**Folding 8-inch FPV quadcopter**

**Who needs it**
- A rental firm hires out long-range first-person-view aircraft to film and survey crews. They travel in cases, land in grass and dust, and come back with broken arms.

**Ratings**
- Payload: 2 kg, slung below.
- Full thrust: 21 N per rotor, at 22.2 V nominal.
- Mass without battery: 850 g at most.

**Use**
- Folded, propellers and video antenna off, leads and straps tucked in: fits a case space of 160 × 450 × 75 mm.
- Camera tilts by hand from level to at least 35° up. No blade shows in a picture 90° wide at any tilt.
- A broken arm is replaced with hand tools, without soldering.
- Dry weather, dust, -10 to 40 °C.

**Must fit**
- 6-cell pack, 140 × 45 × 50 mm, 600 g, XT60 plug, strapped on with 15 mm webbing.
- Micro camera, 19 mm wide, M2 side threads.
- Video transmitter with M3 holes on a 30.5 mm square; SMA antenna.
- Control receiver for 868/915 MHz with a T-shaped antenna.
- Trade motors as spares: four M3 on a 19 mm circle.
- Trade propellers: 203 mm diameter, 5 mm bore, M5 nut.

**Volume and cost**
- 1,000 a year.
- Build cost: 350 € at most, without battery.

**Maker**
- A mixed light-engineering shop: casting, sheet-metal work, moulding, several kinds of printing, machining, routing and circuit assembly. Suppliers cover springs, heat treatment, plating, windings, composites and radio modules.

**Design reasoning**

## What 2 kg asks of the rotors

The aircraft, pack and payload weigh 0.74 + 0.6 + 2 = 3.34 kg, so each rotor hovers at 8.2 N. Full thrust of 21 N is 2.6 times that.

At 21 N, a 203 mm disc needs about 340 W ideally, or 680 W at an assumed efficiency of one half. At 16,000 rpm that is 0.41 N m. A 1,000 rpm/V motor gives 0.0095 N m/A, hence 0.45 N m at 47 A. The margin is thin, so thrust needs a bench test. The loaded hover needs about 0.16 N m, against 0.25 N m steady at 26 A.

## Clear picture, narrow case

| Choice | Taken | Alternative | Why the alternative loses |
|---|---|---|---|
| Rotor layout | Front motors at x ±135.5 mm, rear at ±120.5 mm | Square X on the same diagonal | Blades enter 38° from the lens axis; a 90° picture needs 45°, so the nose would grow by about 11 mm and stand out further to knocks |
| Folding | Front arms forward, rear arms aft | Both pairs toward the middle | The arms share one level and would cross beside the body |
| Frame sheet | Phenolic laminate | Carbon-epoxy | Far stiffer, but its sheet price works against the 350 € aim |
| Motor control | One four-channel board in the body | A controller on each arm | Better cooled, but exposed to knocks and in the way of an arm change |

With the front motors wide and slightly behind the camera, the blades stay at least 51° off the lens axis through the whole tilt. Front and rear discs on one side are 11.5 mm apart.

The front arms swing 64° and the rear ones 30°. Folded, the frame measures 129 × 401 mm. An arm that loses its lock moves away from the other propeller on its side.

## An arm that folds but doesn't rattle

Two 2.5 mm plates hold the 8 mm arms between them. Each arm turns on a stainless sleeve. A second sleeve, 9.5 mm away, runs in an arc slot and ends the swing both ways. Their screws clamp the sleeves, not the arm, so they stay tight when it folds.

The sleeves are 8.55 mm long and stand in 0.4 mm recesses, which leaves the arm 0.15 mm of play. A disc spring in the pivot recess is squeezed by 0.25 mm and presses with about 135 N to hold a folded arm. Tolerances let the play run from 0 to 0.3 mm and the force drop to about 93 N. Whether that holds the motor's 0.15 N m with the aircraft on edge is to be tried; if not, the spring needs a shim. One M3 lock screw draws the plates onto the open arm. To fold, the pilot takes it out, swings the arm and puts it back into its self-locking nut.

The rear arm is the longer lever. Its lock hole lies 132 mm from the motor: 21 N × 132 mm / 112 mm³ = 25 MPa, or some 50 MPa at the hole's edge, against about 100 MPa in bending. Fatigue must still be worked out from the sheet's data; if it falls short, the arm needs a wider root. Stiffness is the bigger problem. With a modulus of 7 GPa the motor rises about 4 mm at full thrust. With roughly 96 g at the end, the arm rings near 37 Hz. Carbon-epoxy of the same size would bend about 0.6 mm. I accept phenolic for cost only until a tethered test; if the flight control can't cope, the same outlines must be cut from carbon-epoxy.

One arm shape serves both sides, turned over, so the rental firm stocks two kinds of arm instead of four.

## Twenty-eight millimetres for boards and camera

Standoffs put the top plate 28 mm above the deck. The bay takes the speed controller with the flight controller above it, on silicone grommets at the nose end, and the video transmitter and receiver behind. The pack lies on 3 mm rubber pads, 1.35 mm clear of the screw heads. The motor shafts end 59 mm above the ground.

The camera sits between two milled cheeks. An M2 screw on each side is both pivot and clamp, and a ledge behind the body stops the tilt at 0 and 40°.

## Motors that can be opened

I buy wound stators, magnets and bearings, and make the turned parts. One screw below releases the rotor, so worn bearings and bent shafts can be replaced. Fourteen magnets run 0.2 mm from the 28 mm stator. The upward pull of the propeller seats the lower bearing against its shoulder. The magnets' SH grade bears up to 150 °C, 110 K above a 40 °C day. The motor's heat at 26 A is unmeasured; if it exceeds that, the steady current must come down.

## Pieces and processes

| Piece | Material | Process and what it asks |
|---|---|---|
| Three plates, four arms | Phenolic laminate | Routed; rounded inside corners, no tooling |
| Arm sleeves | Stainless steel 303 | Turned; length held to ±0.02 mm |
| Standoffs | Aluminium 6061-T6 | Turned, tapped at both ends |
| Camera cheeks, payload ring | Aluminium 7075-T6 | Milled; the ring's edges are rounded for the hook |
| Battery pads | EPDM rubber | Die cut from adhesive sheet |
| Tail holder | PA12 | Printed; tilted socket seat and clips in one piece |
| Motor bases, bells | Aluminium 6061-T6 | Turned, then milled |
| Flux rings | Mild steel S235 | Turned from tube |
| Shafts | Stainless steel 420 | Turned, hardened, ground |
| Propellers, two senses | PA6-GF30 | Injection moulded; 4,000 a year plus spares carry two moulds |
| Two control boards | FR4 | Etched, placed, reflowed |

## Current and leads

The loaded hover draws about 37 A: 4 × 165 W / 0.8 / 22.2 V. The speed controller is rated at 60 A steady. Full thrust on all four rotors draws about 153 A (4 × 680 W / 0.8 / 22.2 V), which it gives for seconds only. A 1,000 µF capacitor is soldered in between its battery pads.

Three leads run along the top of each arm under tape. They pass the standoff on the side toward which the arm folds, so folding doesn't stretch them. The plugs of camera, transmitter and receiver have 3, 5 and 4 ways and can't be swapped. The battery leads are tied to a standoff, which keeps a pull off the solder.

## Building and mending

1. Press the nuts into the middle plate and enter the stack screws.
2. Turn it over; lay in springs, sleeves, arms, bottom plate and payload ring.
3. Add standoffs, then the nose with its camera.
4. Fit the motors and the speed controller; solder and tape the leads.
5. Fit the flight controller, transmitter, receiver and tail.
6. Close the top plate; add pads, straps and propellers. The front strap gets contact adhesive where it crosses under the plate, and is pressed up with a flat stick from the side.

To change an arm, turn the aircraft over, undo 16 screws and lift off the payload ring and the bottom plate. Cut the tape, undo four motor screws and slide the arm off its sleeves. The motor stays soldered.

## Check against the brief

- **Payload, 2 kg:** met for the mount under a steady pull; the lift is to be tested. Hover needs 8.2 N of 21 N per rotor. There are no legs. A sling through the bottom plate's openings could chafe through on their edges and drop the load, so a closed ring takes the 84 N × 2 / 3.34 = 50 N that the load pulls at full thrust. The screws of the rear arms' second sleeves hold it, as the swinging heels leave no room there for other bolts. It lies flush in a 1.5 mm pocket of the bottom plate, because the aircraft stands on its screw heads. A snap hook up to 5 mm thick goes round its rear bar, 20.25 mm behind the screws: 50 N × 20.25 mm / 6 mm³ = 169 MPa, about a third of what aluminium 7075-T6 bears before it yields. The edges of the screw holes see up to twice that, still below yield; life under repeated pulls isn't calculated yet, and may call for a steel ring. The bar is 14 mm behind the middle of the rotors, which costs each rear rotor 19.6 N × 14 / (4 × 107) = 0.6 N more in the hover.
- **Thrust, 21 N at 22.2 V:** to be tested; on all four rotors for seconds only.
- **Mass, 850 g:** met, 740 g.
- **Case space, 160 × 450 × 75 mm:** met, 142 × 401 × 67 mm; the receiver's antenna sets the width and the slack straps the height.
- **Picture, 90°:** met, about 102° clear at the worst tilt.
- **Tilt, 35°:** met, 40°.
- **Arm change without soldering:** met.
- **Dust, -10 to 40 °C:** to be tested. The bearings have shields, not seals. The speed controller has no heat sink, lies outside the propellers' wash and needs the air of flight; it can't hold its peak load in still air. If the loaded hover overheats it at 40 °C, it must get a heat sink; if grit enters the bearings, sealed ones.
- **Pack:** met. To lie wholly on a 140 mm pack, the straps may be at most 140 − 2 × 15 = 110 mm apart; they pass under the top plate with about 106 mm clear between them. That puts the front strap behind the front standoffs, where it is glued to the underside of the plate: loose, it could slide about 12 mm forward, and the gap would grow to 106 + 12 = 118 mm. Ahead of them the gap would be about 145 mm, the straps would lean inward, and the pack could slip out in flight. The stack screws end 28 − (25 − 2.5) = 5.5 mm below the top plate, which clears the 1.3 mm webbing.
- **Camera, transmitter, receiver, SMA and XT60:** met, with 19 mm between the cheeks, M2 side screws, M3 on a 30.5 mm square, clips for the T antenna, a 6.6 mm SMA hole and an XT60 on the leads.
- **Trade motors and propellers:** met, with the 19 mm circle and the 5 mm, M5 seat.
- **1,000 a year:** the processes suit it, and only the propellers need moulds; machine hours for 4,000 motors are still to be added up.
- **350 €:** not costed; a priced parts list must precede release. Phenolic sheet, shared arm shapes and untooled plates serve it.

Other trade-offs: soft phenolic arms are the main risk and hold back release for flight. Sleeve length, recess depth and arm thickness need inspection. The propellers may show sink at the thick blade roots. There is no fuse or switch; the plug disconnects the pack.

design.py (build123d, millimetres) builds the pieces and their assembly, and ends with product, the parts list, where each made piece names the folder of its shop programs. Its other words: bodies: what moves as one, the first standing still; joins: how the copies of a body hold; joints: a tree, each at 0 in the pose drawn; after: joints that move first; holds_by: the pair that keeps a setting, or hand, or load; lifted: off the floor for this move; flexible: thin and springy; stops: copies that meet at the end of a range; cables: drawn only; order: each copy with the way it comes from, and how far; show: about six seconds of the product at work; comes_out: pulls right out; in_place: wound, tied or threaded where it sits; carries: the load of its use; yearly: how many are made in a year; spec: the ratings, loads, sizes and flows of such a product; drives: what moves each axis; tools: tool points with their payload; balances: it walks, flies, swims or balances; tolerances: datums, sizes and fits that matter, by piece. Part 1 of 2:

FILE: design.py
"""8-inch folding long-range FPV quadcopter. The nose points to -y, the aircraft's left is +x."""
from functools import cache
from math import asin, atan2, cos, degrees, hypot, pi, radians, sin, sqrt, tan

from build123d import *


ON_FLOOR = (Align.CENTER, Align.CENTER, Align.MIN)
HANGING = (Align.CENTER, Align.CENTER, Align.MAX)
SIDES = (1, -1)

# ---------------------------------------------------------------- decks
LAMINATE = "phenolic laminate"
PLATE_T, ARM_T = 2.5, 8
PAD_T = 3  # the pack lies 1.35 above the screw heads
ARM_PLAY = 0.15  # the sleeves hold the plates so much further apart than an arm is thick
SHEET_BAND, BUSH_BAND, RECESS_BAND = 0.1, 0.02, 0.03  # plus or minus, on the arms' sheet as it is bought, the sleeves' length and the recesses' depth
POST_D, POST_H, POST_THREAD, POST_DRILL = 5, 28, 9, 11  # deck gap
POST_BREAK, POST_KNURL = 0.1, 8  # full end faces bear on the plates; pliers hold the knurled band
BUTTON_D, BUTTON_H = 5.7, 1.65  # ISO 7380 M3 heads, on which the aircraft stands
M3, M3_PITCH, M3_CORE, M3_CLEAR, CLINCH_HOLE = 3, 0.5, 2.5, 3.2, 4.1
Z_BOTTOM = BUTTON_H
Z_ARM = Z_BOTTOM + PLATE_T
ARM_TOP = Z_ARM + ARM_T
Z_MIDDLE = ARM_TOP + ARM_PLAY
Z_DECK = Z_MIDDLE + PLATE_T
Z_TOP = Z_DECK + POST_H
Z_PAD = Z_TOP + PLATE_T
MOUNT = 30.5  # standard square M3 pattern of flight stacks and video transmitters
STACK_Y, VTX_Y = -47, 31
TAIL_POST = (10, 73)
TIE_HOLE, TIE_HOLE_D = (14.8, 53.8), 2.5

# ---------------------------------------------------------------- arms: x runs outward, the origin is on the motor axis
ARM_HALF, ARM_TAPER = 5.8, 0.0115  # half width at the outer end of the lead wrap, and its growth toward the root
ARM_PAD = [(-9.5, 13.3, 3), (6, 13.3, 10)]  # corners (x, y, radius) of the motor pad
ARM_FLARE, ARM_TIP = (-19.5, 19), (36, 0, 5)
MOTOR_CIRCLE, MOTOR_RELIEF = 19, 8  # standard motor face: four M3 on a 19 mm circle
# Each arm turns on a steel sleeve; a second one runs in an arc slot in the heel and ends the swing. Their screws stay tight
PIVOT_HOLE, BUSH_D, BUSH_BORE, BUSH_BREAK = 6, 5.95, 3.1, 0.2
GUIDE_R, GUIDE_ANGLE, GUIDE_W = 9.5, 150, 6.1
# A DIN 2093 C 12.5 disc spring, squeezed by 0.25 in a recess of the middle plate, presses with 135 N and keeps a folded arm set
DISC_BORE, DISC_D, DISC_T, DISC_FREE = 6.2, 12.5, 0.35, 0.8
RECESS_D, RECESS_W, RECESS_H = 12.7, 6.2, 0.4
BUSH_L = ARM_T + ARM_PLAY + RECESS_H
LOCK_SINK = 0.5  # leads the lock screw in from either face
# The front arms fold forward and the rear arms aft, away from each other, until they lie along the body
# root: where the aft and the fore edge end, from the pivot; heel: the corners between them
FRONT = dict(motor=(135.5, -107), pivot=(16, -84), lock=(33.4, -84), offset=1.2, wrap_end=25, fold=64, way=-1, root=(0, 7),
             heel=[(-13.3, 9, 5.5), (-16.3, -3, 14), (-8, -14.5, 6)])
REAR = dict(motor=(120.5, 107), pivot=(16, -11), lock=(32.4, 9.3), offset=1.4, wrap_end=31, fold=30, way=1, root=(12, -7.5),
            heel=[(6.5, 15, 5.5), (-7.5, 15, 5.5)])
WRAP_L, WRAP_T = 65, 0.2
LEAD_D, LEAD_PITCH, LEAD_Z = 2, 2.05, 1.3  # 18 AWG motor leads, side by side on the arm
SLEEVE_FROM, SLEEVE_L, SLEEVE_T = 17, 7.5, 0.25

# ---------------------------------------------------------------- plates: corners (x, y, radius) of the left half
LOBES = [(21, -91, 4), (36.4, -94, 4), (39.2, -80.5, 3.5), (20.3, -76.6, 17), (20.3, -15.5, 18), (41.6, 9, 5),
         (33, 17, 8), (21.5, 21.3, 12)]
MIDDLE_EDGE = [(14, -98, 4), *LOBES, (17.3, 32, 10), (19, 42, 10), (19, 56.5, 5), (13.5, 62, 5), (13.5, 77, 3.4)]
BOTTOM_EDGE = [(9, -126, 2), (9, -131, 2), (16.2, -131, 3), (16.2, -96, 4), *LOBES, (16, 35, 4)]
STRUT_WINDOW = [(19.2, 5.6, 1.1), (28.4, 15.7, 1.1), (19.2, 21, 1.1)]
MIDDLE_VENTS = [(STACK_Y, 16, 20), (VTX_Y, 16, 20)]  # (y, width, length) under the boards
BOTTOM_VENTS = [(-111, 12, 16), (STACK_Y, 14, 40), (17, 16, 22)]
VENT_R, DRIVER_HOLE = 4, 5  # a key reaches the stack screws through the bottom plate
# The payload ring lies flush in a pocket of the bottom plate; the load's hook goes round its rear bar, in the rear vent
SLING_EDGE = [(11.2, -14, 3), (11.2, -1, 3), (7.5, 5, 3), (7.5, 16, 3)]
SLING_T, SLING_PLAY, SLING_BREAK = 1.5, 0.2, 0.4
SLING_HOLE, SLING_BAR_Y = (9.25, 7, 5.5, 2), 14  # (y, width, length, radius)
TOP_EDGE = [(3, -119, 2), (4, -122, 1), (10.2, -122, 1.6), (10.2, -127, 1), (16, -127, 1), (16, -116, 5), (14, -113, 5),
            (14, -90, 3), (19.5, -87, 3), (19.5, -81, 3), (14, -78, 3), (14, -50, 5), (15.5, -46, 5), (15.5, -17, 3),
            (19.5, -14, 3), (19.5, -8, 3), (15.5, -5, 3), (15.5, 43, 8), (13.5, 48, 8), (13.5, 76.5, 3.4), (5, 76.5, 2),
            (5, 67.5, 3.5)]
PAD_Y, PAD_PITCH, WINDOW_R = 20, 81, 0.9  # two like pads; their windows go on through the top plate
PAD_EDGE = [(5.5, -44.5, 2), (12.5, -43.5, 4), (12.5, 25, 8)]
PAD_NOTCH, PAD_TIP = (0, -36, 1.5), (0, 43.5, 1.5)
CENTRE_WINDOWS = [(4.6, 29.3, 38), (4.3, 11, 19), (4.4, -7.6, -15.5), (4.6, -28.2, -19.7)]  # (half base, y of base, y of apex)
SIDE_WINDOWS = [[(3.4, 25.6), (9.2, 25.6), (9.2, 14.5)], [(9.2, 8.5), (3.4, -3.5), (9.2, -3.5)],
                [(9.2, -10.5), (4.9, -17.8), (9.2, -25.5)], [(3.6, -32.3), (8.8, -43), (9.2, -32.3)]]
TAIL_WINDOW = [(9.2, 67), (4.7, 60.5), (9.2, 53.5)]

# ---------------------------------------------------------------- 2812 outrunner: z from the top of the arm
BASE_D, BASE_H, SCALLOP_R, SCALLOP_AT = 32, 4.5, 9, 16.8
COLLAR_D, TUBE_D, TUBE_BORE = 15, 13, 9.8
BEARING_BORE, BEARING_D, BEARING_W, BEARING_LAND = 5, 11, 5, 6.9  # 685
STATOR_D, STATOR_H, STATOR_Z, TEETH = 28, 12, 7.5, 12
YOKE_D, TOOTH_W, SHOE_T, SLOT_GAP = 16, 2, 0.8, 1.6
COIL_FROM, COIL_TO, COIL_T, COIL_END = 8.5, 12.7, 1.15, 2
STATOR_TOP = STATOR_Z + STATOR_H
BEARING_Z = (3, STATOR_TOP - BEARING_W)
GLUE, PRESS, LEAD_IN = 0.04, 0.03, 0.3  # play of bonded seats and interference of pressed ones, on the diameter
BEARING_SEAT = BEARING_D - 0.01  # a light press, as the bearing's thin rings allow
POLES, MAGNET_T, MAGNET_ARC, AIR_GAP = 14, 1.3, 20, 0.2  # leaves the flux ring a wall of 1.3, which carries the magnets' flux
# Each glued rotor is balanced to G2.5 with a dab of putty in the lip of its flux ring, below the magnets
RING_D, RING_Z, RING_TOP = 33.6, 6, 21.5
RING_BORE = STATOR_D + 2 * (AIR_GAP + MAGNET_T)
SKIRT_BORE, BELL_CEILING, BELL_RIM, BELL_BEVEL, BELL_CROWN = 29.2, 22.5, 24, 1, 24.8
BELL_HUB_D, SEAT_D, SEAT_Z = 9, 11, 27.5
COMB_W, COMB_H = 1.25, 2  # teeth on the bell's skirt stand between the magnets and set their pitch
COMB_Z, COMB_START = STATOR_TOP - COMB_H, (MAGNET_ARC + 360 / POLES) / 2
BELL_WINDOWS, BELL_WINDOW = 6, [(4.3, 0, 2), (13.2, -6.3, 1.8), (14.8, 0, 8), (13.2, 6.3, 1.8)]
SERRATIONS, SERRATION_D, SERRATION_DEPTH = 12, 1, 0.2  # the seat bites into the propeller's hub
O_RING_CORD, O_RING_GAP = 1, 0.8  # squeezed by a fifth under the lower bearing, it takes up the end play
SHAFT_Z, SHAFT_TOP, SHAFT_COLLAR_D, SHAFT_COLLAR_H = BEARING_Z[0] - O_RING_GAP, 46.5, 6.8, 1
M5, M5_PITCH, THREAD_FROM = 5, 0.8, 33.5  # standard propeller seat: 5 mm bore, M5 x 0.8
END_THREAD, END_DRILL, CENTRE_HOLE = 7, 9, 2
WASHER_D, WASHER_T = 7, 0.5

# ---------------------------------------------------------------- 8 x 6 inch three-blade propeller: z from its seat
PROP_PITCH, BLADES, HUB_D, HUB_H, HUB_BORE, HUB_DRAFT = 152, 3, 13.6, 8, 5.1, 1
HUB_POCKET_D, HUB_POCKET_AT, HUB_POCKET_H = 2, 4.8, 5.5  # cored from below
GATE_SINK_D = 6.7  # a 90 degree countersink under the nut: the gate lies in it, below the clamped face, and is cut away with it
GATE_SINK_H = (GATE_SINK_D - HUB_BORE) / 2
CAMBER, TRAILING_LAND, CHORD_STATIONS = 0.035, 0.5, (0.06, 0.15, 0.3, 0.5, 0.75, 1)
ROOT_R = 0.8  # each blade thickens toward the hub and is blended into it
# radius, y of the trailing edge, y and z of the leading edge, thickness
BLADE = [(4, -3.6, 4, 5.2, 5.4), (11, -4.8, 5.8, 6.1, 4.4), (18, -6, 7.2, 6.8, 3.5), (26, -7.5, 8.2, 7.2, 3),
         (34, -7.8, 8.8, 7.4, 2.8), (42, -7.2, 9.1, 7.4, 2.6), (52, -6, 9.3, 7.4, 2.3), (64, -4.8, 9, 7.4, 2),
         (76, -3.9, 8.1, 7.3, 1.7), (86, -3.3, 6.8, 7.3, 1.4), (93, -3.1, 5.4, 7.2, 1.2), (97.5, -3, 4.2, 7.1, 1.1),
         (100, -3, 2.7, 6.9, 1), (101.5, -2.8, 0, 6.4, 0.9)]
# name, arm, side, sense (1 is counter-clockwise from above), angle of the first blade, of the bell
# Diagonal rotors turn alike, as flight needs, and each carries the propeller of its sense
ROTORS = [("front left", FRONT, 1, -1, 88, 20), ("front right", FRONT, -1, 1, 90.5, 50),
          ("rear left", REAR, 1, 1, 34.3, 30), ("rear right", REAR, -1, -1, 23, 3)]

# ---------------------------------------------------------------- camera and its cheeks: (y, z) from the tilt axis
CAMERA_Y, CAMERA_Z, CAMERA_TILT, TILT_RANGE = -118, 28, 15, 40
CAMERA_W, CAMERA_BACK, LENS_D, LENS_FRONT = 19, 5.5, 14, 14.5  # standard 19 mm micro camera with M2 side holes
LENS_FLUTES, FLUTE_D, FLUTE_DEPTH, FLUTE_L = 16, 1.6, 0.3, 5
GLASS_D, GLASS_DEPTH, CAMERA_THREAD = 9, 1, 3.5  # the threads are in brass inserts
CHEEK_X, CHEEK_T, STOP_X, CHEEK_SEAT_X = 13, 5, 8.3, 12
CHEEK_TOP, CHEEK_FOOT = Z_TOP - CAMERA_Z, Z_ARM - CAMERA_Z
CHEEK_EDGE = [(3, CHEEK_TOP, 2), (-9, CHEEK_TOP, 2), (-15, 11, 2), (-18, 5.5, 2), (-25, -14, 3),
              (-13, CHEEK_FOOT, 2), (11.5, CHEEK_FOOT, 2), (11.5, 5, 5)]  # side view
CHEEK_TOE = -20.5  # ahead of this, only the inner half of the cheek goes on
CHEEK_WINDOWS = [[(-10, 9.5, 2), (-15, 3.5, 4), (-17.3, -5, 4), (-17.3, -13, 2), (-7.5, -4, 2)],
                 [(-13, -13.5, 2), (7, -13.5, 2), (-3.5, -5.7, 2)]]
STOP_BACK, STOP_FOOT = 9.5, -7.5  # a ledge behind the camera ends its tilt both ways
CHEEK_TOP_HOLE, CHEEK_FOOT_HOLES, CHEEK_THREAD, CHEEK_DRILL = -5, (-9, 7), 6.5, 8
M2, M2_CLEAR, M2_HEAD_HOLE = 2, 2.2, 4.8
SPRING_WASHER = (2.1, 4.4, 0.5)  # DIN 127 M2, pressed flat; it keeps the tilt set

# ---------------------------------------------------------------- electronics
BOARD_T, BOARD_HOLE, BOARD_R = 1.6, 4, 3
ESC_W, ESC_END_W, ESC_FRONT, ESC_REAR, FC_W, FC_L = 43, 40.4, -24, 31, 37, 39
ESC_EDGE = [(ESC_END_W / 2, ESC_FRONT, BOARD_R), (ESC_END_W / 2, -14.5, 1), (ESC_W / 2, -13.2, 1), (ESC_W / 2, 13.2, 1), (ESC_END_W / 2, 14.5, 1),
            (ESC_END_W / 2, ESC_REAR, BOARD_R)]  # only the motor pads stand out beyond the deck
FC_EDGE = [(FC_W / 2, -FC_L / 2, BOARD_R), (FC_W / 2, FC_L / 2, BOARD_R)]
CLINCH_D, CLINCH_H, CLINCH_SHANK_D, CLINCH_SHANK = 6.3, 1.5, 4.2, 0.9  # the shanks are serrated and cut into the laminate
GROMMET_D, GROMMET_BORE, GROMMET_SHORT, GROMMET_LONG = 6, 3.1, 2.5, 3.5
Z_ESC = Z_DECK + CLINCH_H + GROMMET_SHORT
Z_FC = Z_ESC + BOARD_T + 2 * GROMMET_LONG
MOTOR_PAD_X, MOTOR_PADS = 19.7, (2.3, 6.5, 10.7)
BEAD_D, BEAD_H = 3.2, 2.4
BATTERY_PAD, BATTERY_LAND, BATTERY_HOLE = (7.4, 27.7), (6, 5.4), 2.8  # the bare lands lie 8.8 apart
CAPACITOR_D, CAPACITOR_L, CAPACITOR_Y, LEG_D, LEG_PITCH = 10, 25, -12.8, 0.6, 5  # standard 10 mm radial can
LEG_PAD, LEG_HOLE = (LEG_PITCH / 2, 28.4), 0.9  # holes of its own, between the battery lands
TIE_W, TIE_T, TIE_HEAD, TIE_DRILL, CAPACITOR_TIE_Y = 2.5, 1, (3.5, 4.5, 4.5), 3, 5  # cable ties
RELIEF_Z, RELIEF_HEADING = 29, 55  # the battery leads pass the rear left standoff and are tied to it
SOCKET_DEPTH, SOCKET_H, PLUG_IN, PLUG_OUT, PLUG_H, PLUG_GRIP, WIRE_D = 4.3, 2.9, 3, 2, 1.8, 0.04, 0.8  # JST SH, 1 mm pitch
HARNESS_X, CAMERA_SOCKET_X, REAR_SOCKET_X, SOCKET_INSET = -1.8, 8.2, 5, 0.8
HARNESS_WAYS, CAMERA_WAYS, RECEIVER_WAYS, VTX_WAYS = 8, 3, 4, 5  # no plug fits another unit's socket
VTX_W, VTX_POST, SINK_W, SINK_L, SINK_H, SINK_FINS = 36, 6, 22, 28, 8, 7
Z_VTX = Z_MIDDLE + VTX_POST
RECEIVER, RECEIVER_Y, TAPE_T = (18, 11, 4), 60.5, 1
PLUG_AT, PLUG_TURN = (57.8, 22.3, 30), (19, 10, -25)  # heading, climb and roll of the XT60 on its stiff leads
XT_W, XT_H, XT_L, XT_PITCH, XT_COVER_L, BATTERY_LEAD_D = 15.6, 8.2, 12.5, 7.2, 8.5, 4.2  # standard XT60
XT_LIP, XT_GRIP = (0.3, 1.2), (7.5, 10, 0.4)  # a rim where the cover meets it, and a sunk panel in each wide face

# ---------------------------------------------------------------- tail
SLEEVE_D, SLEEVE_BORE, SLEEVE_H = 7.4, 5.3, POST_H - 0.3  # the top plate bears on the standoffs, not on these
SMA_AT, SMA_TILT, SMA_D, SMA_HOLE, SMA_WALL = (0, 85, 35.5), 40, 6.35, 6.6, 2.5  # standard SMA bulkhead, 1/4-36
SMA_PITCH = 25.4 / 36
SMA_L, SMA_TAIL, SMA_POCKET, SMA_WASHER_T, SMA_NUT_H = 12.5, 8, 10, 0.6, 6
SMA_FLATS, SMA_KEY, SMA_KEY_H = 8, 8.2, 3  # a hexagonal seat keeps the socket from turning with the antenna
BRIDGE, BRIDGE_Z = [(11, 74.5, 0), (9, 80, 2), (3.5, 88.3, 2)], (28, 42)
BRIDGE_NOTCH, BRIDGE_SLOT = (10, 76), (3.5, 1.5, 79.5)
ANTENNA_Y, ANTENNA_Z, ANTENNA_D, ANTENNA_HALF = 100.3, 22, 3.4, 17
CLIP_BORE, CLIP_MOUTH, CLIP_PLAY, WHIP_SLOT = 3.2, 2.7, 0.1, 1.3  # the clips squeeze the antenna's body, and their end walls pass only the whips
OUTRIGGER_H = 7
OUTRIGGER = [(4, 83.5, 1), (8, 74, 0), (13.6, 74, 0), (17.5, 95.5, 3), (18.3, 97.5, 1), (18.3, 103.7, 0.8), (14.2, 103.7, 0.8),
             (14.2, 96, 1.5), (3.5, 87.8, 1)]
OUTRIGGER_WINDOW = [(8.3, 84.5, 0.5), (11.8, 78, 0.5), (13.8, 91.5, 0.5)]
WHIP, WHIP_D, WHIP_CAP_D, WHIP_CAP_L = [(ANTENNA_HALF - 0.3, 0), (33, 0), (47, -2.4), (59.5, -6.2)], 1.1, 2.4, 12

# ---------------------------------------------------------------- straps: points on both edges, round the slack loop
STRAP_T, BUCKLE_W, BUCKLE_L, BUCKLE_WIRE, BUCKLE_TILT = 1.3, 16.6, 13, 1.6, -15
Z_STRAP, Z_LYING = Z_TOP - STRAP_T / 2, Z_PAD + PAD_T + 0.5
REAR_STRAP = [((0, 67.5, Z_STRAP), (0, 53, Z_STRAP)), ((-13, 66.5, Z_STRAP), (-13, 53.5, Z_STRAP)), ((-21.5, 64, 44.5), (-19, 54, 41.5)),
              ((-25, 54, 54), (-22, 47.5, 43.5)), ((-24.5, 43.5, 60.5), (-24.5, 37, 49)), ((-14, 39.5, 57.5), (-15.5, 29.5, 50)),
              ((0, 37, 53.5), (0, 25.8, Z_LYING)), ((14, 39.7, 51.5), (14, 27.5, Z_LYING)), ((25, 45, 47), (26, 32, 46)),
              ((35, 50.8, 39.5), (36, 37.5, 39.5)), ((47, 54.7, 36), (45.5, 42.2, 36)), ((56, 58.5, 31), (51.5, 45, 31)),
              ((50, 63.5, 26.5), (46.5, 49.5, 26.5)), ((40, 68, 29.5), (39, 53.5, 29.5)), ((28, 68, 36), (28, 53.5, 36)),
              ((15, 67.8, 41.5), (15, 53.3, 41.5))]
FRONT_STRAP = [((0, -66.5, Z_STRAP), (0, -52.5, Z_STRAP)), ((-13, -69.3, Z_STRAP), (-13, -56.5, Z_STRAP)), ((-21.5, -65, 46), (-19.5, -55.5, 42)),
               ((-24.5, -53, 58), (-21, -47.5, 47)), ((-21, -38, 62.5), (-17.5, -36, 49)), ((-17, -21, 63.5), (-13.5, -23, 50)),
               ((-14.5, -5, 61.5), (-11.5, -12, Z_LYING)), ((-7.5, 2, 59.5), (-7, -8.5, Z_LYING)), ((2, -7, 60), (1, -16, Z_LYING)),
               ((16, -19.5, 60), (14.5, -27.5, Z_LYING)), ((21, -35, 58), (21.5, -36, 45)), ((23.5, -49, 53), (23, -43.5, 42)),
               ((19, -58, 44), (20.5, -48, 39.5)), ((11, -64, Z_STRAP), (11, -50, 41.7))]
REAR_BUCKLE_AT, FRONT_BUCKLE_AT = 13.5, 5.2  # in stations round the loop


# ================================================================ sketch helpers
def rounded(corners, plane=Plane.XY):
    """A closed outline through corners (x, y, radius)."""
    with BuildSketch(plane) as sketch:
        Polygon(*[c[:2] for c in corners], align=None)
        for x, y, radius in corners:
            if radius:
                fillet(sketch.vertices().sort_by_distance((x, y, 0))[0], radius)
    face = sketch.sketch.face()
    return face if face.normal_at().dot(plane.z_dir) > 0 else -face


def flipped(corners):
    return [(-x, *rest) for x, *rest in reversed(corners)]


def symmetric(half):
    return half + flipped(half)


def pairs(*points):
    return [(side * x, y) for x, y in points for side in SIDES]


def mount_holes(y=0):
    return pairs((MOUNT / 2, y - MOUNT / 2), (MOUNT / 2, y + MOUNT / 2))


def polar(radius, angle):
    return radius * cos(radians(angle)), radius * sin(radians(angle))


def section(points):
    """Half the section (radius, z) of a turned piece."""
    with BuildSketch(Plane.XZ) as sketch:
        Polygon(*points, align=None)
    return sketch.sketch


def drill_point(diameter):
    return diameter / 2 / tan(radians(59))


# ================================================================ frame
def arm_length(arm):
    """From the pivot to the motor, along the arm."""
    return sqrt((Vector(arm["motor"]) - Vector(arm["pivot"])).length ** 2 - arm["offset"] ** 2)


def arm_angle(arm):
    run = Vector(arm["motor"]) - Vector(arm["pivot"])
    return degrees(atan2(run.Y, run.X) - asin(arm["offset"] / run.length))


def arm_place(arm, side, z=ARM_TOP):
    x, y = arm["motor"]
    return Location((side * x, y, z), (0, 0, 90 - side * (90 - arm_angle(arm))))


def arm_half(arm, x):
    return ARM_HALF - ARM_TAPER * (x + arm["wrap_end"])


def guide(arm):
    dx, dy = polar(GUIDE_R, GUIDE_ANGLE)
    return arm["pivot"][0] + dx, arm["pivot"][1] + dy


MOTOR_HOLES = [polar(MOTOR_CIRCLE / 2, 45 + 90 * k) for k in range(4)]


def lock_hole(arm):
    return tuple((Vector(arm["lock"]) - Vector(arm["motor"])).rotate(Axis.Z, -arm_angle(arm)))[:2]


def arm_body(arm):
    """The right arm is the left one turned over."""
    root, aside = -arm_length(arm), -arm["offset"]
    flare = [(ARM_FLARE[0], arm_half(arm, ARM_FLARE[0]), ARM_FLARE[1]), *ARM_PAD]
    aft, fore = [(root + x, side * arm_half(arm, root + x), 6) for x, side in zip(arm["root"], SIDES)]
    edge = [fore, *[(x, -y, r) for x, y, r in flare], ARM_TIP, *flare[::-1], aft, *[(root + x, aside + y, r) for x, y, r in arm["heel"]]]
    play = degrees((GUIDE_W - PIVOT_HOLE) / 2 / GUIDE_R)  # taken off the slot's ends, so that the open stop lines up the lock hole
    with BuildPart() as part:
        extrude(rounded(edge), ARM_T)
        with BuildSketch():
            with BuildLine():
                swing = CenterArc((root, aside), GUIDE_R, GUIDE_ANGLE - arm_angle(arm) - arm["way"] * play, -arm["way"] * (arm["fold"] - 2 * play))
            SlotArc(swing, GUIDE_W)
            Circle(MOTOR_RELIEF / 2)
            with Locations((root, aside)):
                Circle(PIVOT_HOLE / 2)
            with Locations(*MOTOR_HOLES):
                Circle(M3_CLEAR / 2)
        extrude(amount=ARM_T, mode=Mode.SUBTRACT)
        with Locations(Pos(*lock_hole(arm), ARM_T), Pos(*lock_hole(arm), 0) * Rot(X=180)):
            CounterSinkHole(M3_CLEAR / 2, M3_CLEAR / 2 + LOCK_SINK, ARM_T, counter_sink_angle=90)
    return part.part


def make_front_arm():
    return arm_body(FRONT)


def make_rear_arm():
    return arm_body(REAR)


PIVOTS = pairs(FRONT["pivot"], REAR["pivot"])
LOCKS = pairs(FRONT["lock"], REAR["lock"])
GUIDES = pairs(guide(FRONT), guide(REAR))
CHEEK_FEET = pairs(*[(CHEEK_X, CAMERA_Y + y) for y in CHEEK_FOOT_HOLES])
POSTS = PIVOTS + pairs(TAIL_POST)
TOP_SCREWS = POSTS + pairs((CHEEK_X, CAMERA_Y + CHEEK_TOP_HOLE))


def lower_plate(edge, vents, holes):
    with BuildPart() as part:
        extrude(rounded(symmetric(edge)), PLATE_T)
        for window in (STRUT_WINDOW, flipped(STRUT_WINDOW)):
            extrude(rounded(window), PLATE_T, mode=Mode.SUBTRACT)
        with BuildSketch():
            for y, width, length in vents:
                with Locations((0, y)):
                    RectangleRounded(width, length, VENT_R)
            for diameter, places in holes:
                with Locations(*places):
                    Circle(diameter / 2)
        extrude(amount=PLATE_T, mode=Mode.SUBTRACT)
    return part.part


def make_bottom_plate():
    with BuildPart() as part:
        add(lower_plate(BOTTOM_EDGE, BOTTOM_VENTS, [(M3_CLEAR, PIVOTS + LOCKS + GUIDES + CHEEK_FEET), (DRIVER_HOLE, mount_holes(STACK_Y))]))
        with BuildSketch():
            add(rounded(symmetric(SLING_EDGE)))
            offset(amount=SLING_PLAY)
        extrude(amount=SLING_T, mode=Mode.SUBTRACT)
    return part.part


def make_payload_ring():
    """Held by the screws of the rear arms' second sleeves."""
    y, width, length, radius = SLING_HOLE
    with BuildPart() as part:
        extrude(rounded(symmetric(SLING_EDGE)), SLING_T)
        with BuildSketch():
            with Locations((0, y)):
                RectangleRounded(width, length, radius)
        extrude(amount=SLING_T, mode=Mode.SUBTRACT)
        rims = part.edges().group_by(Axis.Z)
        fillet(rims[0] + rims[-1], SLING_BREAK)
        with BuildSketch():
            with Locations(*GUIDES[2:]):
                Circle(M3_CLEAR / 2)
        extrude(amount=SLING_T, mode=Mode.SUBTRACT)
    return part.part


def make_middle_plate():
    with BuildPart() as part:
        add(lower_plate(MIDDLE_EDGE, MIDDLE_VENTS, [(M3_CLEAR, POSTS), (TIE_HOLE_D, pairs(TIE_HOLE)),
                                                    (TIE_DRILL, pairs(((CAPACITOR_D + TIE_T) / 2, CAPACITOR_TIE_Y))),
                                                    (CLINCH_HOLE, LOCKS + GUIDES + mount_holes(STACK_Y) + mount_holes(VTX_Y))]))
        with BuildSketch():
            with Locations(*PIVOTS):
                Circle(RECESS_D / 2)
            for pivot, stop in zip(PIVOTS, GUIDES):
                SlotCenterPoint((Vector(pivot) + Vector(stop)) / 2, stop, RECESS_W)
        extrude(amount=RECESS_H, mode=Mode.SUBTRACT)
    return part.part


def make_arm_sleeve():
    with BuildPart() as part:
        Cylinder(BUSH_D / 2, BUSH_L, align=ON_FLOOR)
        chamfer(part.edges().filter_by(GeomType.CIRCLE), BUSH_BREAK)
        Hole(BUSH_BORE / 2)
    return part.part


def pad_windows(at=0):
    triangles = [[(-half, base), (half, base), (0, apex)] for half, base, apex in CENTRE_WINDOWS]
    triangles += SIDE_WINDOWS + [flipped(window) for window in SIDE_WINDOWS]
    return [[(x, y + at, WINDOW_R) for x, y in triangle] for triangle in triangles]


def make_top_plate():
    tail = [(x, y, WINDOW_R) for x, y in TAIL_WINDOW]
    with BuildPart() as part:
        extrude(rounded(symmetric(TOP_EDGE)), PLATE_T)
        windows = [*pad_windows(PAD_Y), *pad_windows(PAD_Y - PAD_PITCH), tail, flipped(tail)]
        extrude([rounded(window) for window in windows], PLATE_T, mode=Mode.SUBTRACT)
        with Locations(*[(x, y, PLATE_T) for x, y in TOP_SCREWS]):
            Hole(M3_CLEAR / 2)
    return part.part


def make_battery_pad():
    with BuildPart() as part:
        extrude(rounded([PAD_NOTCH, *PAD_EDGE, PAD_TIP, *flipped(PAD_EDGE)]), PAD_T)
        extrude([rounded(window) for window in pad_windows()], PAD_T, mode=Mode.SUBTRACT)
    return part.part


def tapped_hole(thread, drill):
    """Section of a blind M3 hole that runs down from z = 0."""
    return section([(0, 0), (M3 / 2, 0), (M3 / 2, -thread), (M3_CORE / 2, -thread), (M3_CORE / 2, -drill), (0, -drill - drill_point(M3_CORE))])


@cache
def blind_m3(thread, drill):
    with BuildPart() as part:
        revolve(tapped_hole(thread, drill), Axis.Z)
    return part.part


def make_standoff():
    with BuildPart() as part:
        Cylinder(POST_D / 2, POST_H, align=ON_FLOOR)
        chamfer(part.edges().filter_by(GeomType.CIRCLE), POST_BREAK)
        with Locations(Pos(Z=POST_H), Rot(X=180)):
            add(blind_m3(POST_THREAD, POST_DRILL), mode=Mode.SUBTRACT)
    return part.part


def make_left_cheek():
    inner = CHEEK_X - CHEEK_T / 2
    apex = -CAMERA_BACK * tan(radians(TILT_RANGE / 2))
    crest = apex + (STOP_BACK - CAMERA_BACK) / tan(radians(TILT_RANGE))
    stop = [(CAMERA_BACK, apex, 0), (CAMERA_BACK, STOP_FOOT, 0), (STOP_BACK, STOP_FOOT, 0), (STOP_BACK, crest, 0)]
    boss = [(-4, -3, 3), *stop[1:], (-4, 4.5, 3)]
    with BuildPart() as part:
        extrude(rounded(CHEEK_EDGE, Plane.YZ.offset(inner)), CHEEK_T)
        for window in CHEEK_WINDOWS:
            extrude(rounded(window, Plane.YZ.offset(inner)), CHEEK_T, mode=Mode.SUBTRACT)
        with Locations((CHEEK_X, CHEEK_TOE, CHEEK_FOOT)):
            Box(CHEEK_T, CHEEK_T, CHEEK_TOP - CHEEK_FOOT, align=(Align.MIN, Align.MAX, Align.MIN), mode=Mode.SUBTRACT)
        extrude(rounded(boss, Plane.YZ.offset(CAMERA_W / 2)), inner - CAMERA_W / 2)
        extrude(rounded(stop, Plane.YZ.offset(STOP_X)), CAMERA_W / 2 - STOP_X)
        with Locations(Plane.YZ.offset(inner + CHEEK_T)):
            CounterBoreHole(M2_CLEAR / 2, M2_HEAD_HOLE / 2, inner + CHEEK_T - CHEEK_SEAT_X)
        with Locations(Pos(CHEEK_X, CHEEK_TOP_HOLE, CHEEK_TOP), *[Pos(CHEEK_X, y, CHEEK_FOOT) * Rot(X=180) for y in CHEEK_FOOT_HOLES]):
            add(blind_m3(CHEEK_THREAD, CHEEK_DRILL), mode=Mode.SUBTRACT)
    return part.part


def make_right_cheek():
    with BuildPart() as part:
        add(make_left_cheek())
        mirror(about=Plane.YZ, mode=Mode.REPLACE)
    return part.part


SMA_SEAT = Plane(SMA_AT, x_dir=(1, 0, 0), z_dir=(0, *polar(1, SMA_TILT)))


def make_tail_holder():
    """Slips over the tail standoffs; carries the video socket and, in two clips, the receiver's antenna."""
    with BuildPart() as part:
        extrude(rounded(symmetric(BRIDGE), Plane.XY.offset(BRIDGE_Z[0])), BRIDGE_Z[1] - BRIDGE_Z[0])
        split(bisect_by=SMA_SEAT, keep=Keep.BOTTOM)
        with Locations((0, BRIDGE_NOTCH[1], BRIDGE_Z[0])):
            Box(BRIDGE_NOTCH[0], SLEEVE_D, POST_H, align=(Align.CENTER, Align.MAX, Align.MIN), mode=Mode.SUBTRACT)
        with BuildSketch(Plane.XY.offset(BRIDGE_Z[1])):
            with Locations((0, BRIDGE_SLOT[2])):
                SlotOverall(*BRIDGE_SLOT[:2])
        extrude(amount=-1.5, mode=Mode.SUBTRACT)
        with Locations(SMA_SEAT):
            Cylinder(SMA_HOLE / 2, SMA_WALL, align=HANGING, mode=Mode.SUBTRACT)
        with BuildSketch(SMA_SEAT.offset(-SMA_WALL)):
            RegularPolygon(SMA_KEY / 2, 6, major_radius=False, rotation=30)
        extrude(amount=-SMA_KEY_H, mode=Mode.SUBTRACT)
        with Locations(SMA_SEAT.offset(-SMA_WALL - SMA_KEY_H)):
            Cylinder(SMA_POCKET / 2, POST_H, align=HANGING, mode=Mode.SUBTRACT)
        floor = Plane.XY.offset(ANTENNA_Z - OUTRIGGER_H / 2)
        extrude(rounded(symmetric(OUTRIGGER), floor), OUTRIGGER_H)
        for window in (OUTRIGGER_WINDOW, flipped(OUTRIGGER_WINDOW)):
            extrude(rounded(window, floor), OUTRIGGER_H, mode=Mode.SUBTRACT)
        with BuildSketch(Plane.YZ):
            with Locations((ANTENNA_Y, ANTENNA_Z)):
                Circle(CLIP_BORE / 2)
                Polygon((0, -CLIP_MOUTH / 2), (1.5, -CLIP_MOUTH / 2), (4, -ANTENNA_D / 2 - 0.4), (4, ANTENNA_D / 2 + 0.4),
                        (1.5, CLIP_MOUTH / 2), (0, CLIP_MOUTH / 2), align=None)
        extrude(amount=ANTENNA_HALF + CLIP_PLAY, both=True, mode=Mode.SUBTRACT)
        with BuildSketch(Plane.YZ):
            with Locations((ANTENNA_Y + ANTENNA_D / 2, ANTENNA_Z)):
                SlotCenterToCenter(ANTENNA_D, WHIP_SLOT)
        extrude(amount=WHIP[1][0], both=True, mode=Mode.SUBTRACT)
        with Locations(*[(x, y, Z_DECK) for x, y in pairs(TAIL_POST)]):
            Cylinder(SLEEVE_D / 2, SLEEVE_H, align=ON_FLOOR)
            Cylinder(SLEEVE_BORE / 2, POST_H, align=ON_FLOOR, mode=Mode.SUBTRACT)
            Cone(SLEEVE_BORE / 2 + LEAD_IN, SLEEVE_BORE / 2, LEAD_IN, align=ON_FLOOR, mode=Mode.SUBTRACT)
    return part.part


# ================================================================ motor and propeller
def make_motor_base():
    seat, tube, low, high = BEARING_SEAT / 2, (TUBE_D - GLUE) / 2, BEARING_Z[0] + BEARING_W, BEARING_Z[1]
    with BuildPart() as part:
        revolve(section([(seat + LEAD_IN, 0), (BASE_D / 2, 0), (BASE_D / 2, BASE_H - 2), (BASE_D / 2 - 2, BASE_H), (COLLAR_D / 2, BASE_H),
                         (COLLAR_D / 2, STATOR_Z), (tube, STATOR_Z), (tube, STATOR_TOP - LEAD_IN), (tube - LEAD_IN, STATOR_TOP),
                         (seat + LEAD_IN, STATOR_TOP), (seat, STATOR_TOP - LEAD_IN), (seat, high), (TUBE_BORE / 2, high),
                         (TUBE_BORE / 2, low), (seat, low), (seat, LEAD_IN)]), Axis.Z)
        with BuildSketch():
            with PolarLocations(SCALLOP_AT, 4):
                Circle(SCALLOP_R)
            with Locations(*MOTOR_HOLES):
                Circle(M3 / 2)
        extrude(amount=BASE_H, mode=Mode.SUBTRACT)
    return part.part


def make_stator_core():
    with BuildPart() as part:
        with BuildSketch(Plane.XY.offset(STATOR_Z)):
            Circle(STATOR_D / 2)
            Circle(STATOR_D / 2 - SHOE_T, mode=Mode.SUBTRACT)
            with PolarLocations(STATOR_D / 2, TEETH, 180 / TEETH):
                Rectangle(3 * SHOE_T, SLOT_GAP, mode=Mode.SUBTRACT)
            with PolarLocations(0, TEETH):
                Rectangle(STATOR_D / 2 - SHOE_T / 2, TOOTH_W, align=(Align.MIN, Align.CENTER))
            Circle(YOKE_D / 2)
            Circle(TUBE_D / 2, mode=Mode.SUBTRACT)
        extrude(amount=STATOR_H)
    return part.part


def make_winding():
    """Twelve coils, linked below the core, where the three leads start."""
    with BuildPart() as coil:
        with BuildSketch(Plane.YZ.offset(COIL_FROM)):
            with Locations((0, STATOR_Z + STATOR_H / 2)):
                RectangleRounded(TOOTH_W + 2 * COIL_T, STATOR_H + 2 * COIL_END, COIL_END)
                Rectangle(TOOTH_W, STATOR_H, mode=Mode.SUBTRACT)
        extrude(amount=COIL_TO - COIL_FROM)
    with BuildPart() as part:
        with PolarLocations(0, TEETH):
            add(coil.part)
        with BuildSketch(Plane.XY.offset(STATOR_Z - COIL_END - 0.3)):
            Circle(COIL_FROM + 1.2)
            Circle(COIL_FROM + 0.2, mode=Mode.SUBTRACT)
        extrude(amount=1)
    return part.part


def bearing_ring(bore, outside):
    with BuildPart() as part:
        Cylinder(outside / 2, BEARING_W, align=ON_FLOOR)
        Cylinder(bore / 2, BEARING_W, align=ON_FLOOR, mode=Mode.SUBTRACT)
    return part.part


def make_bearing_inner():
    return bearing_ring(BEARING_BORE, BEARING_LAND)


def make_bearing_outer():
    return bearing_ring(BEARING_LAND + 0.2, BEARING_D)


HUB_Z = STATOR_TOP + SHAFT_COLLAR_H


def make_bell():
    bore, rim, spigot = M5 / 2, RING_D / 2, (RING_BORE - GLUE) / 2
    with BuildPart() as part:
        revolve(section([(bore + LEAD_IN, HUB_Z), (BELL_HUB_D / 2, HUB_Z), (BELL_HUB_D / 2, BELL_CEILING), (SKIRT_BORE / 2, BELL_CEILING),
                         (SKIRT_BORE / 2, COMB_Z), (spigot - LEAD_IN, COMB_Z), (spigot, COMB_Z + LEAD_IN), (spigot, RING_TOP),
                         (rim, RING_TOP), (rim, BELL_RIM - BELL_BEVEL), (rim - BELL_BEVEL, BELL_RIM), (SEAT_D / 2, BELL_CROWN),
                         (SEAT_D / 2, SEAT_Z), (bore, SEAT_Z), (bore, HUB_Z + LEAD_IN)]), Axis.Z)
        with BuildSketch(Plane.XY.offset(COMB_Z)):
            Circle(rim)
            with PolarLocations(spigot, POLES, COMB_START):
                Rectangle(2 * MAGNET_T, COMB_W, mode=Mode.SUBTRACT)
        extrude(amount=COMB_H, mode=Mode.SUBTRACT)
        with BuildSketch(Plane.XY.offset(BELL_CEILING)):
            with PolarLocations(0, BELL_WINDOWS):
                add(rounded(BELL_WINDOW))
        extrude(amount=BELL_CROWN - BELL_CEILING, mode=Mode.SUBTRACT)
        with Locations((0, 0, SEAT_Z - SERRATION_DEPTH + SERRATION_D / 2)), PolarLocations(SEAT_D / 2, SERRATIONS):
            Cylinder(SERRATION_D / 2, SEAT_D - bore - 1, rotation=(0, 90, 0), mode=Mode.SUBTRACT)
    return part.part


def make_flux_ring():
    with BuildPart() as part:
        with BuildSketch(Plane.XY.offset(RING_Z)):
            Circle(RING_D / 2)
            Circle(RING_BORE / 2, mode=Mode.SUBTRACT)
        extrude(amount=RING_TOP - RING_Z)
        chamfer(part.edges().filter_by(GeomType.CIRCLE).group_by(Axis.Z)[-1].sort_by(SortBy.RADIUS)[0], LEAD_IN)
    return part.part


def make_magnet():
    inner, outer = STATOR_D / 2 + AIR_GAP, (RING_BORE - GLUE) / 2
    with BuildPart() as part:
        revolve(section([(inner, STATOR_Z), (outer, STATOR_Z), (outer, STATOR_TOP), (inner, STATOR_TOP)]), Axis.Z, MAGNET_ARC)
    return part.part


def make_shaft():
    """The collar stands on the upper bearing and takes the pull of the propeller nut."""
    r, seat, collar = M5 / 2, (M5 + PRESS) / 2, SHAFT_COLLAR_D / 2
    with BuildPart() as part:
        revolve(section([(0, SHAFT_Z), (r - LEAD_IN, SHAFT_Z), (r, SHAFT_Z + LEAD_IN), (r, STATOR_TOP), (collar, STATOR_TOP), (collar, HUB_Z),
                         (seat, HUB_Z), (seat, SEAT_Z - 0.5), (r, SEAT_Z), (r, SHAFT_TOP - 0.5), (r - 0.5, SHAFT_TOP),
                         (CENTRE_HOLE / 2, SHAFT_TOP), (0, SHAFT_TOP - CENTRE_HOLE / 2 / tan(radians(30)))]), Axis.Z)
        with Locations(Pos(Z=SHAFT_Z) * Rot(X=180)):
            add(blind_m3(END_THREAD, END_DRILL), mode=Mode.SUBTRACT)
    return part.part


def camber_point(row, u):
    """(y, z) on the blade's middle line, u = 0 at the leading edge and 1 at the trailing edge. The pitch eases off toward the hub."""
    radius, trailing, leading, height, _ = row
    width, slope = leading - trailing, min(PROP_PITCH / (2 * pi * radius), 0.5 + 0.007 * radius)
    return leading - u * width, height - u * width * slope + 4 * CAMBER * width * u * (1 - u)


def blade_section(row):
    """An aerofoil: back and face, a round nose, and a land at the trailing edge."""
    def point(u, way):
        y, z = camber_point(row, u)
        return row[0], y, z + way * (1.3 * sqrt(u) * (1 - u) * (row[4] - 0.6 * TRAILING_LAND) + sqrt(u) * TRAILING_LAND / 2)

    back, face = ([point(u, way) for u in CHORD_STATIONS] for way in SIDES)
    nose = [face[0], point(CHORD_STATIONS[0] / 4, -1), point(0, 0), point(CHORD_STATIONS[0] / 4, 1), back[0]]
    return Face(Wire([Edge.make_spline(nose, parameters=[0, 1, 2, 3, 4]), Edge.make_spline(back, parameters=list(CHORD_STATIONS)),
                      Edge.make_line(back[-1], face[-1]), Edge.make_spline(face, parameters=list(CHORD_STATIONS))]))


def blade():
    with BuildPart() as part:
        loft([blade_section(row) for row in BLADE])
    return part.part


def hub():
    r, waist = HUB_D / 2, HUB_H / 2 * tan(radians(HUB_DRAFT))
    with BuildPart() as part:
        revolve(section([(0, 0), (r - waist, 0), (r, HUB_H / 2), (r - waist, HUB_H), (GATE_SINK_D / 2, HUB_H),
                         (HUB_BORE / 2, HUB_H - GATE_SINK_H), (0, HUB_H - GATE_SINK_H)]), Axis.Z)
    return part.part


def hub_hollows():
    """The bore, and six pockets that keep the hub's walls even."""
    with BuildPart() as part:
        Cylinder(HUB_BORE / 2, HUB_H, align=ON_FLOOR)
        with PolarLocations(HUB_POCKET_AT, 2 * BLADES):
            Cone(HUB_POCKET_D / 2, HUB_POCKET_D / 2 - HUB_POCKET_H * tan(radians(HUB_DRAFT)), HUB_POCKET_H, align=ON_FLOOR)
    return part.part


def bladed_hub():
    with BuildPart() as part:
        add(hub())
        with PolarLocations(0, BLADES):
            add(blade())
        fillet(part.edges().filter_by(GeomType.BSPLINE).filter_by(lambda e: hypot(e.center().X, e.center().Y) < HUB_D), ROOT_R)
    return part.part


def make_propeller_ccw():
    with BuildPart() as part:
        add(bladed_hub())
        add(hub_hollows(), mode=Mode.SUBTRACT)
    return part.part


def make_propeller_cw():
    with BuildPart() as part:
        add(make_propeller_ccw())
        mirror(about=Plane.XZ, mode=Mode.REPLACE)
    return part.part


# ================================================================ boards
def stack_board(edge, *lead_holes):
    with BuildPart() as part:
        with BuildSketch():
            add(rounded(symmetric(edge)))
            for diameter, places in ((BOARD_HOLE, mount_holes()), *lead_holes):
                with Locations(*places):
                    Circle(diameter / 2, mode=Mode.SUBTRACT)
        extrude(amount=BOARD_T)
    return part.part


def make_speed_controller():
    return stack_board(ESC_EDGE, (BATTERY_HOLE, pairs(BATTERY_PAD)), (LEG_HOLE, pairs(LEG_PAD)))


def make_flight_controller():
    return stack_board(FC_EDGE)


# ================================================================ bought pieces
def hexagon(across_flats, height, z=0, rotation=0):
    """A nut's body with its corners turned off."""
    corner = across_flats / sqrt(3)
    with BuildPart() as part:
        with BuildSketch(Plane.XY.offset(z)):
            RegularPolygon(corner, 6, rotation=rotation)
        extrude(amount=height)
        revolve(section([(0, z), (across_flats / 2, z), (corner + 0.1, z + 0.4), (corner + 0.1, z + height - 0.4),
                         (across_flats / 2, z + height), (0, z + height)]), Axis.Z, mode=Mode.INTERSECT)
    return part.part


def make_button_screw(length):
    with BuildPart() as part:
        with BuildSketch(Plane.XZ):
            with BuildLine():
                Polyline((1.2, BUTTON_H), (0, BUTTON_H), (0, -length), (M3 / 2 - 0.35, -length), (M3 / 2, 0.35 - length), (M3 / 2, 0),
                         (BUTTON_D / 2, 0), (BUTTON_D / 2, 0.25))
                RadiusArc((BUTTON_D / 2, 0.25), (1.2, BUTTON_H), -3)
            make_face()
        revolve(axis=Axis.Z)
        with BuildSketch(Plane.XY.offset(BUTTON_H)):
            RegularPolygon(1, 6, major_radius=False)
        extrude(amount=-1, mode=Mode.SUBTRACT)
    return part.part


def make_cap_screw(d, length, head, key):
    with BuildPart() as part:
        Cylinder(head / 2, d, align=ON_FLOOR)
        Cylinder(d / 2, length, align=HANGING)
        with BuildSketch(Plane.XY.offset(d)):
            RegularPolygon(key / 2, 6, major_radius=False)
        extrude(amount=-0.55 * d, mode=Mode.SUBTRACT)
    return part.part


def make_washer(bore, outside, thickness):
    with BuildPart() as part:
        Cylinder(outside / 2, thickness, align=ON_FLOOR)
        Hole(bore / 2)
    return part.part


def make_disc_spring():
    """At its free height; the rim stands on z = 0."""
    with BuildPart() as part:
        revolve(section([(DISC_D / 2, 0), (DISC_D / 2, DISC_T), (DISC_BORE / 2, DISC_FREE), (DISC_BORE / 2, DISC_FREE - DISC_T)]), Axis.Z)
    return part.part


def make_o_ring():
    with BuildPart() as part:
        Torus((BEARING_BORE + O_RING_CORD) / 2, O_RING_CORD / 2)
    return part.part


def make_stack_nut():
    with BuildPart() as part:
        add(hexagon(5.5, 2.4))
        with Locations((0, 0, 2.4)):
            Cone(2.6, 2.2, 1.6, align=ON_FLOOR)
        Cylinder(M3 / 2, 4, align=ON_FLOOR, mode=Mode.SUBTRACT)
    return part.part


def make_propeller_nut():
    """DIN 6926 M5."""
    with BuildPart() as part:
        revolve(section([(0, 0), (5.9, 0), (5.9, 0.8), (3.9, 1.8), (3.9, 6.3), (3.3, 7.1), (0, 7.1)]), Axis.Z)
        add(hexagon(8, 4.2, 1))
        Cylinder(M5 / 2, 7.1, align=ON_FLOOR, mode=Mode.SUBTRACT)
    return part.part

def make_press_nut():
    with BuildPart() as part:
        Cylinder(CLINCH_D / 2, CLINCH_H, align=ON_FLOOR)
        Cylinder(CLINCH_SHANK_D / 2, CLINCH_SHANK, align=HANGING)
        Cylinder(M3 / 2, 3 * CLINCH_H, mode=Mode.SUBTRACT)
    return part.part


def make_press_standoff():
    with BuildPart() as part:
        Cylinder(CLINCH_SHANK_D / 2, VTX_POST, align=ON_FLOOR)
        Cylinder(M3 / 2, VTX_POST, align=ON_FLOOR, mode=Mode.SUBTRACT)
    return part.part


def make_grommet():
    bore, neck, rim = GROMMET_BORE / 2, BOARD_HOLE / 2, GROMMET_D / 2
    with BuildPart() as part:
        revolve(section([(bore, -GROMMET_SHORT), (rim - 0.6, -GROMMET_SHORT), (rim, -GROMMET_SHORT + 0.6), (rim, 0), (neck, 0), (neck, BOARD_T),
                         (rim, BOARD_T), (rim, BOARD_T + GROMMET_LONG), (bore, BOARD_T + GROMMET_LONG)]), Axis.Z)
    return part.part


def make_solder_joint():
    with BuildPart() as part:
        Cylinder(BEAD_D / 2, BEAD_H, align=ON_FLOOR)
        fillet(part.edges().sort_by(Axis.Z)[-1], 0.45 * BEAD_D)
    return part.part


def make_capacitor():
    """Lies on the deck; its legs are cranked up over the speed controller's edge and go down through their holes."""
    rise, reach = Z_ESC + BOARD_T + LEG_D / 2 - Z_DECK - CAPACITOR_D / 2, STACK_Y + LEG_PAD[1] - CAPACITOR_Y
    with BuildPart() as part:
        with BuildSketch(Plane.XZ):
            Circle(CAPACITOR_D / 2)
        extrude(amount=-CAPACITOR_L)
        fillet(part.edges().filter_by(GeomType.CIRCLE), 0.6)
        for x in (-LEG_PITCH / 2, LEG_PITCH / 2):
            with BuildLine() as leg:
                FilletPolyline((x, 0.5, 0), (x, -1, 0), (x, -2.4, rise), (x, reach, rise), (x, reach, rise - BOARD_T - 1), radius=0.5)
            with BuildSketch(Plane((x, 0.5, 0), z_dir=(0, 1, 0))):
                Circle(LEG_D / 2)
            sweep(path=leg.line)
    return part.part


def cable_tie(corners, head):
    """A band round the outline; its head stands on the -x side."""
    inside = rounded(corners)
    with BuildPart() as part:
        with BuildSketch():
            add(inside)
            offset(amount=TIE_T)
            add(inside, mode=Mode.SUBTRACT)
        extrude(amount=TIE_W / 2, both=True)
        with Locations(head):
            Box(*TIE_HEAD, align=(Align.MAX, Align.CENTER, Align.CENTER))
    return part.part


def make_capacitor_tie():
    """Round the capacitor, whose axis is z, and through the middle plate."""
    r, under = CAPACITOR_D / 2, -CAPACITOR_D / 2 - PLATE_T
    return cable_tie(symmetric([(r, under, 0.1), (r, r, r - 0.1)]), (-r - 0.1, 0))


def make_lead_tie():
    """Lies aslant round a standoff, which crosses the origin, and both battery leads."""
    r, far, half = POST_D / 2, -POST_D / 2 - 2 * BATTERY_LEAD_D - 0.3, POST_D / sqrt(2) + TIE_W / 2
    return cable_tie([(r, -half, r), (r, half, r), (far, half, r), (far, -half, r)], (far - 0.1, 0))


def make_socket(ways):
    """Its mouth is at y = 0 and faces -y."""
    with BuildPart() as part:
        Box(ways + 2, SOCKET_DEPTH, SOCKET_H, align=(Align.CENTER, Align.MIN, Align.MIN))
        with Locations((0, 0, SOCKET_H / 2)):
            Box(ways + 0.6, PLUG_IN, PLUG_H, align=(Align.CENTER, Align.MIN, Align.CENTER), mode=Mode.SUBTRACT)
    return part.part


def make_plug(ways):
    with BuildPart() as part:
        with Locations((0, 0, SOCKET_H / 2)):
            Box(ways + 0.6 + PLUG_GRIP, PLUG_IN, PLUG_H, align=(Align.CENTER, Align.MIN, Align.CENTER))
            Box(ways + 2, PLUG_OUT, PLUG_H + 0.8, align=(Align.CENTER, Align.MAX, Align.CENTER))
    return part.part


VTX_SOCKET, VTX_COAX = (REAR_SOCKET_X, 2.5 - VTX_W / 2, BOARD_T + 4), (0, VTX_W / 2 + 3, BOARD_T + 2)


def make_video_transmitter():
    with BuildPart() as part:
        with BuildSketch():
            RectangleRounded(VTX_W, VTX_W, 2.5)
            with Locations(*mount_holes()):
                Circle(M3_CLEAR / 2, mode=Mode.SUBTRACT)
        extrude(amount=BOARD_T)
        with Locations((0, (VTX_W - SINK_L) / 2, BOARD_T)):
            Box(SINK_W, SINK_L, SINK_H / 2, align=ON_FLOOR)
            with GridLocations((SINK_W - 1.2) / (SINK_FINS - 1), 1, SINK_FINS, 1):
                Box(1.2, SINK_L, SINK_H, align=ON_FLOOR)
        with Locations(VTX_SOCKET):
            Box(VTX_WAYS + 2, 3, 4, align=HANGING)
        with Locations(Plane(VTX_COAX, z_dir=(0, 1, 0))):
            Cylinder(1.7, 4, align=HANGING)
    return part.part


def make_receiver():
    with BuildPart() as part:
        Box(*RECEIVER, align=ON_FLOOR)
        fillet(part.edges().filter_by(Axis.X), 1.2)
    return part.part


def make_receiver_tape():
    with BuildPart() as part:
        Box(RECEIVER[0] - 2, RECEIVER[1] - 3, TAPE_T, align=ON_FLOOR)
    return part.part


def make_camera():
    """Looks along -y; the origin is on the tilt axis."""
    with BuildPart() as part:
        with BuildSketch(Plane.XZ):
            RectangleRounded(CAMERA_W, CAMERA_W, 1.5)
        extrude(amount=CAMERA_BACK, both=True)
        with BuildSketch(Plane.XY):
            Polygon((0, -CAMERA_BACK), (6, -CAMERA_BACK), (6, -8), (LENS_D / 2, -8.5), (LENS_D / 2, 0.6 - LENS_FRONT), (LENS_D / 2 - 0.6, -LENS_FRONT),
                    (GLASS_D / 2, -LENS_FRONT), (GLASS_D / 2, GLASS_DEPTH - LENS_FRONT), (0, GLASS_DEPTH - LENS_FRONT), align=None)
        revolve(axis=Axis.Y)
        with BuildSketch(Plane.XZ.offset(LENS_FRONT)):
            with PolarLocations((LENS_D + FLUTE_D) / 2 - FLUTE_DEPTH, LENS_FLUTES):
                Circle(FLUTE_D / 2)
        extrude(amount=-FLUTE_L, mode=Mode.SUBTRACT)
        with Locations((0, CAMERA_BACK, 0)):
            Box(6, 2, 3, align=(Align.CENTER, Align.MIN, Align.CENTER))
        with Locations(*[Plane((side * CAMERA_W / 2, 0, 0), z_dir=(side, 0, 0)) for side in SIDES]):
            Cylinder(M2 / 2, CAMERA_THREAD, align=HANGING, mode=Mode.SUBTRACT)
    return part.part


def make_lens():
    with BuildPart() as part:
        with BuildSketch(Plane.XY):
            with BuildLine():
                Polyline((0, -LENS_FRONT), (0, GLASS_DEPTH - LENS_FRONT), (GLASS_D / 2, GLASS_DEPTH - LENS_FRONT), (GLASS_D / 2, 0.7 - LENS_FRONT))
                TangentArc((0, -LENS_FRONT), (GLASS_D / 2, 0.7 - LENS_FRONT), tangent=(1, 0))
            make_face()
        revolve(axis=Axis.Y)
    return part.part


def make_video_socket():
    """The origin is on the holder's outer face."""
    with BuildPart() as part:
        revolve(section([(0, -SMA_TAIL), (1.8, -SMA_TAIL), (1.8, -SMA_WALL), (SMA_D / 2, -SMA_WALL), (SMA_D / 2, SMA_L), (2.3, SMA_L),
                         (2.3, SMA_L - 2), (0.6, SMA_L - 2), (0.6, SMA_L - 4), (0, SMA_L - 4)]), Axis.Z)
        add(hexagon(SMA_FLATS, 2, -SMA_WALL - 2, 30))
    return part.part


def make_socket_nut():
    with BuildPart() as part:
        add(hexagon(SMA_FLATS, SMA_NUT_H, rotation=30))
        Cylinder(SMA_D / 2, SMA_NUT_H, align=ON_FLOOR, mode=Mode.SUBTRACT)
    return part.part


ANTENNA_STEM = 5


def make_antenna():
    """A half-wave dipole along x, fed at its middle from -y."""
    with BuildPart() as part:
        with BuildSketch():
            Polygon((0, 0), (ANTENNA_HALF, 0), (ANTENNA_HALF, ANTENNA_D / 2), (10, ANTENNA_D / 2), (2.5, 2.5), (0, 2.5), align=None)
        revolve(axis=Axis.X)
        with BuildLine() as whip:
            Spline(*WHIP, tangents=[(1, 0), polar(1, -17)])
        with BuildSketch(Plane.YZ.offset(WHIP[0][0])):
            Circle(WHIP_D / 2)
        sweep(path=whip.line)
        with Locations(Plane(whip.line @ 0.99, z_dir=whip.line % 1)):
            Cylinder(WHIP_CAP_D / 2, WHIP_CAP_L, align=ON_FLOOR)
        fillet(part.edges().filter_by(GeomType.CIRCLE).filter_by(lambda e: abs(e.radius - WHIP_CAP_D / 2) < 0.01), 0.5)
        mirror(about=Plane.YZ)
        with BuildSketch(Plane.XZ):
            Circle(1.2)
        extrude(amount=ANTENNA_STEM)
    return part.part


def xt_outline(inset, x):
    """The XT60's keyed section: one edge has its corners cut off."""
    w, h = XT_W / 2 - inset, XT_H / 2 - inset
    return rounded([(w, -h, 0.4), (w, h, 0.4), (2.6 - w, h, 0.4), (-w, h - 2.6, 0.4), (-w, 2.6 - h, 0.4), (2.6 - w, -h, 0.4)], Plane.YZ.offset(x))


def make_battery_plug():
    with BuildPart() as part:
        extrude(xt_outline(0, 0), XT_L)
        extrude(xt_outline(-XT_LIP[0], 0), XT_LIP[1])
        with Locations(*[(XT_L / 2 + 1, 1, side * XT_H / 2) for side in SIDES]):
            Box(*XT_GRIP, mode=Mode.SUBTRACT)
        extrude(xt_outline(0.8, XT_L - 8), 8, mode=Mode.SUBTRACT)
        with BuildSketch(Plane.YZ):
            with GridLocations(XT_PITCH, 1, 2, 1):
                Circle(1.75)
        extrude(amount=XT_L - 1)
    return part.part
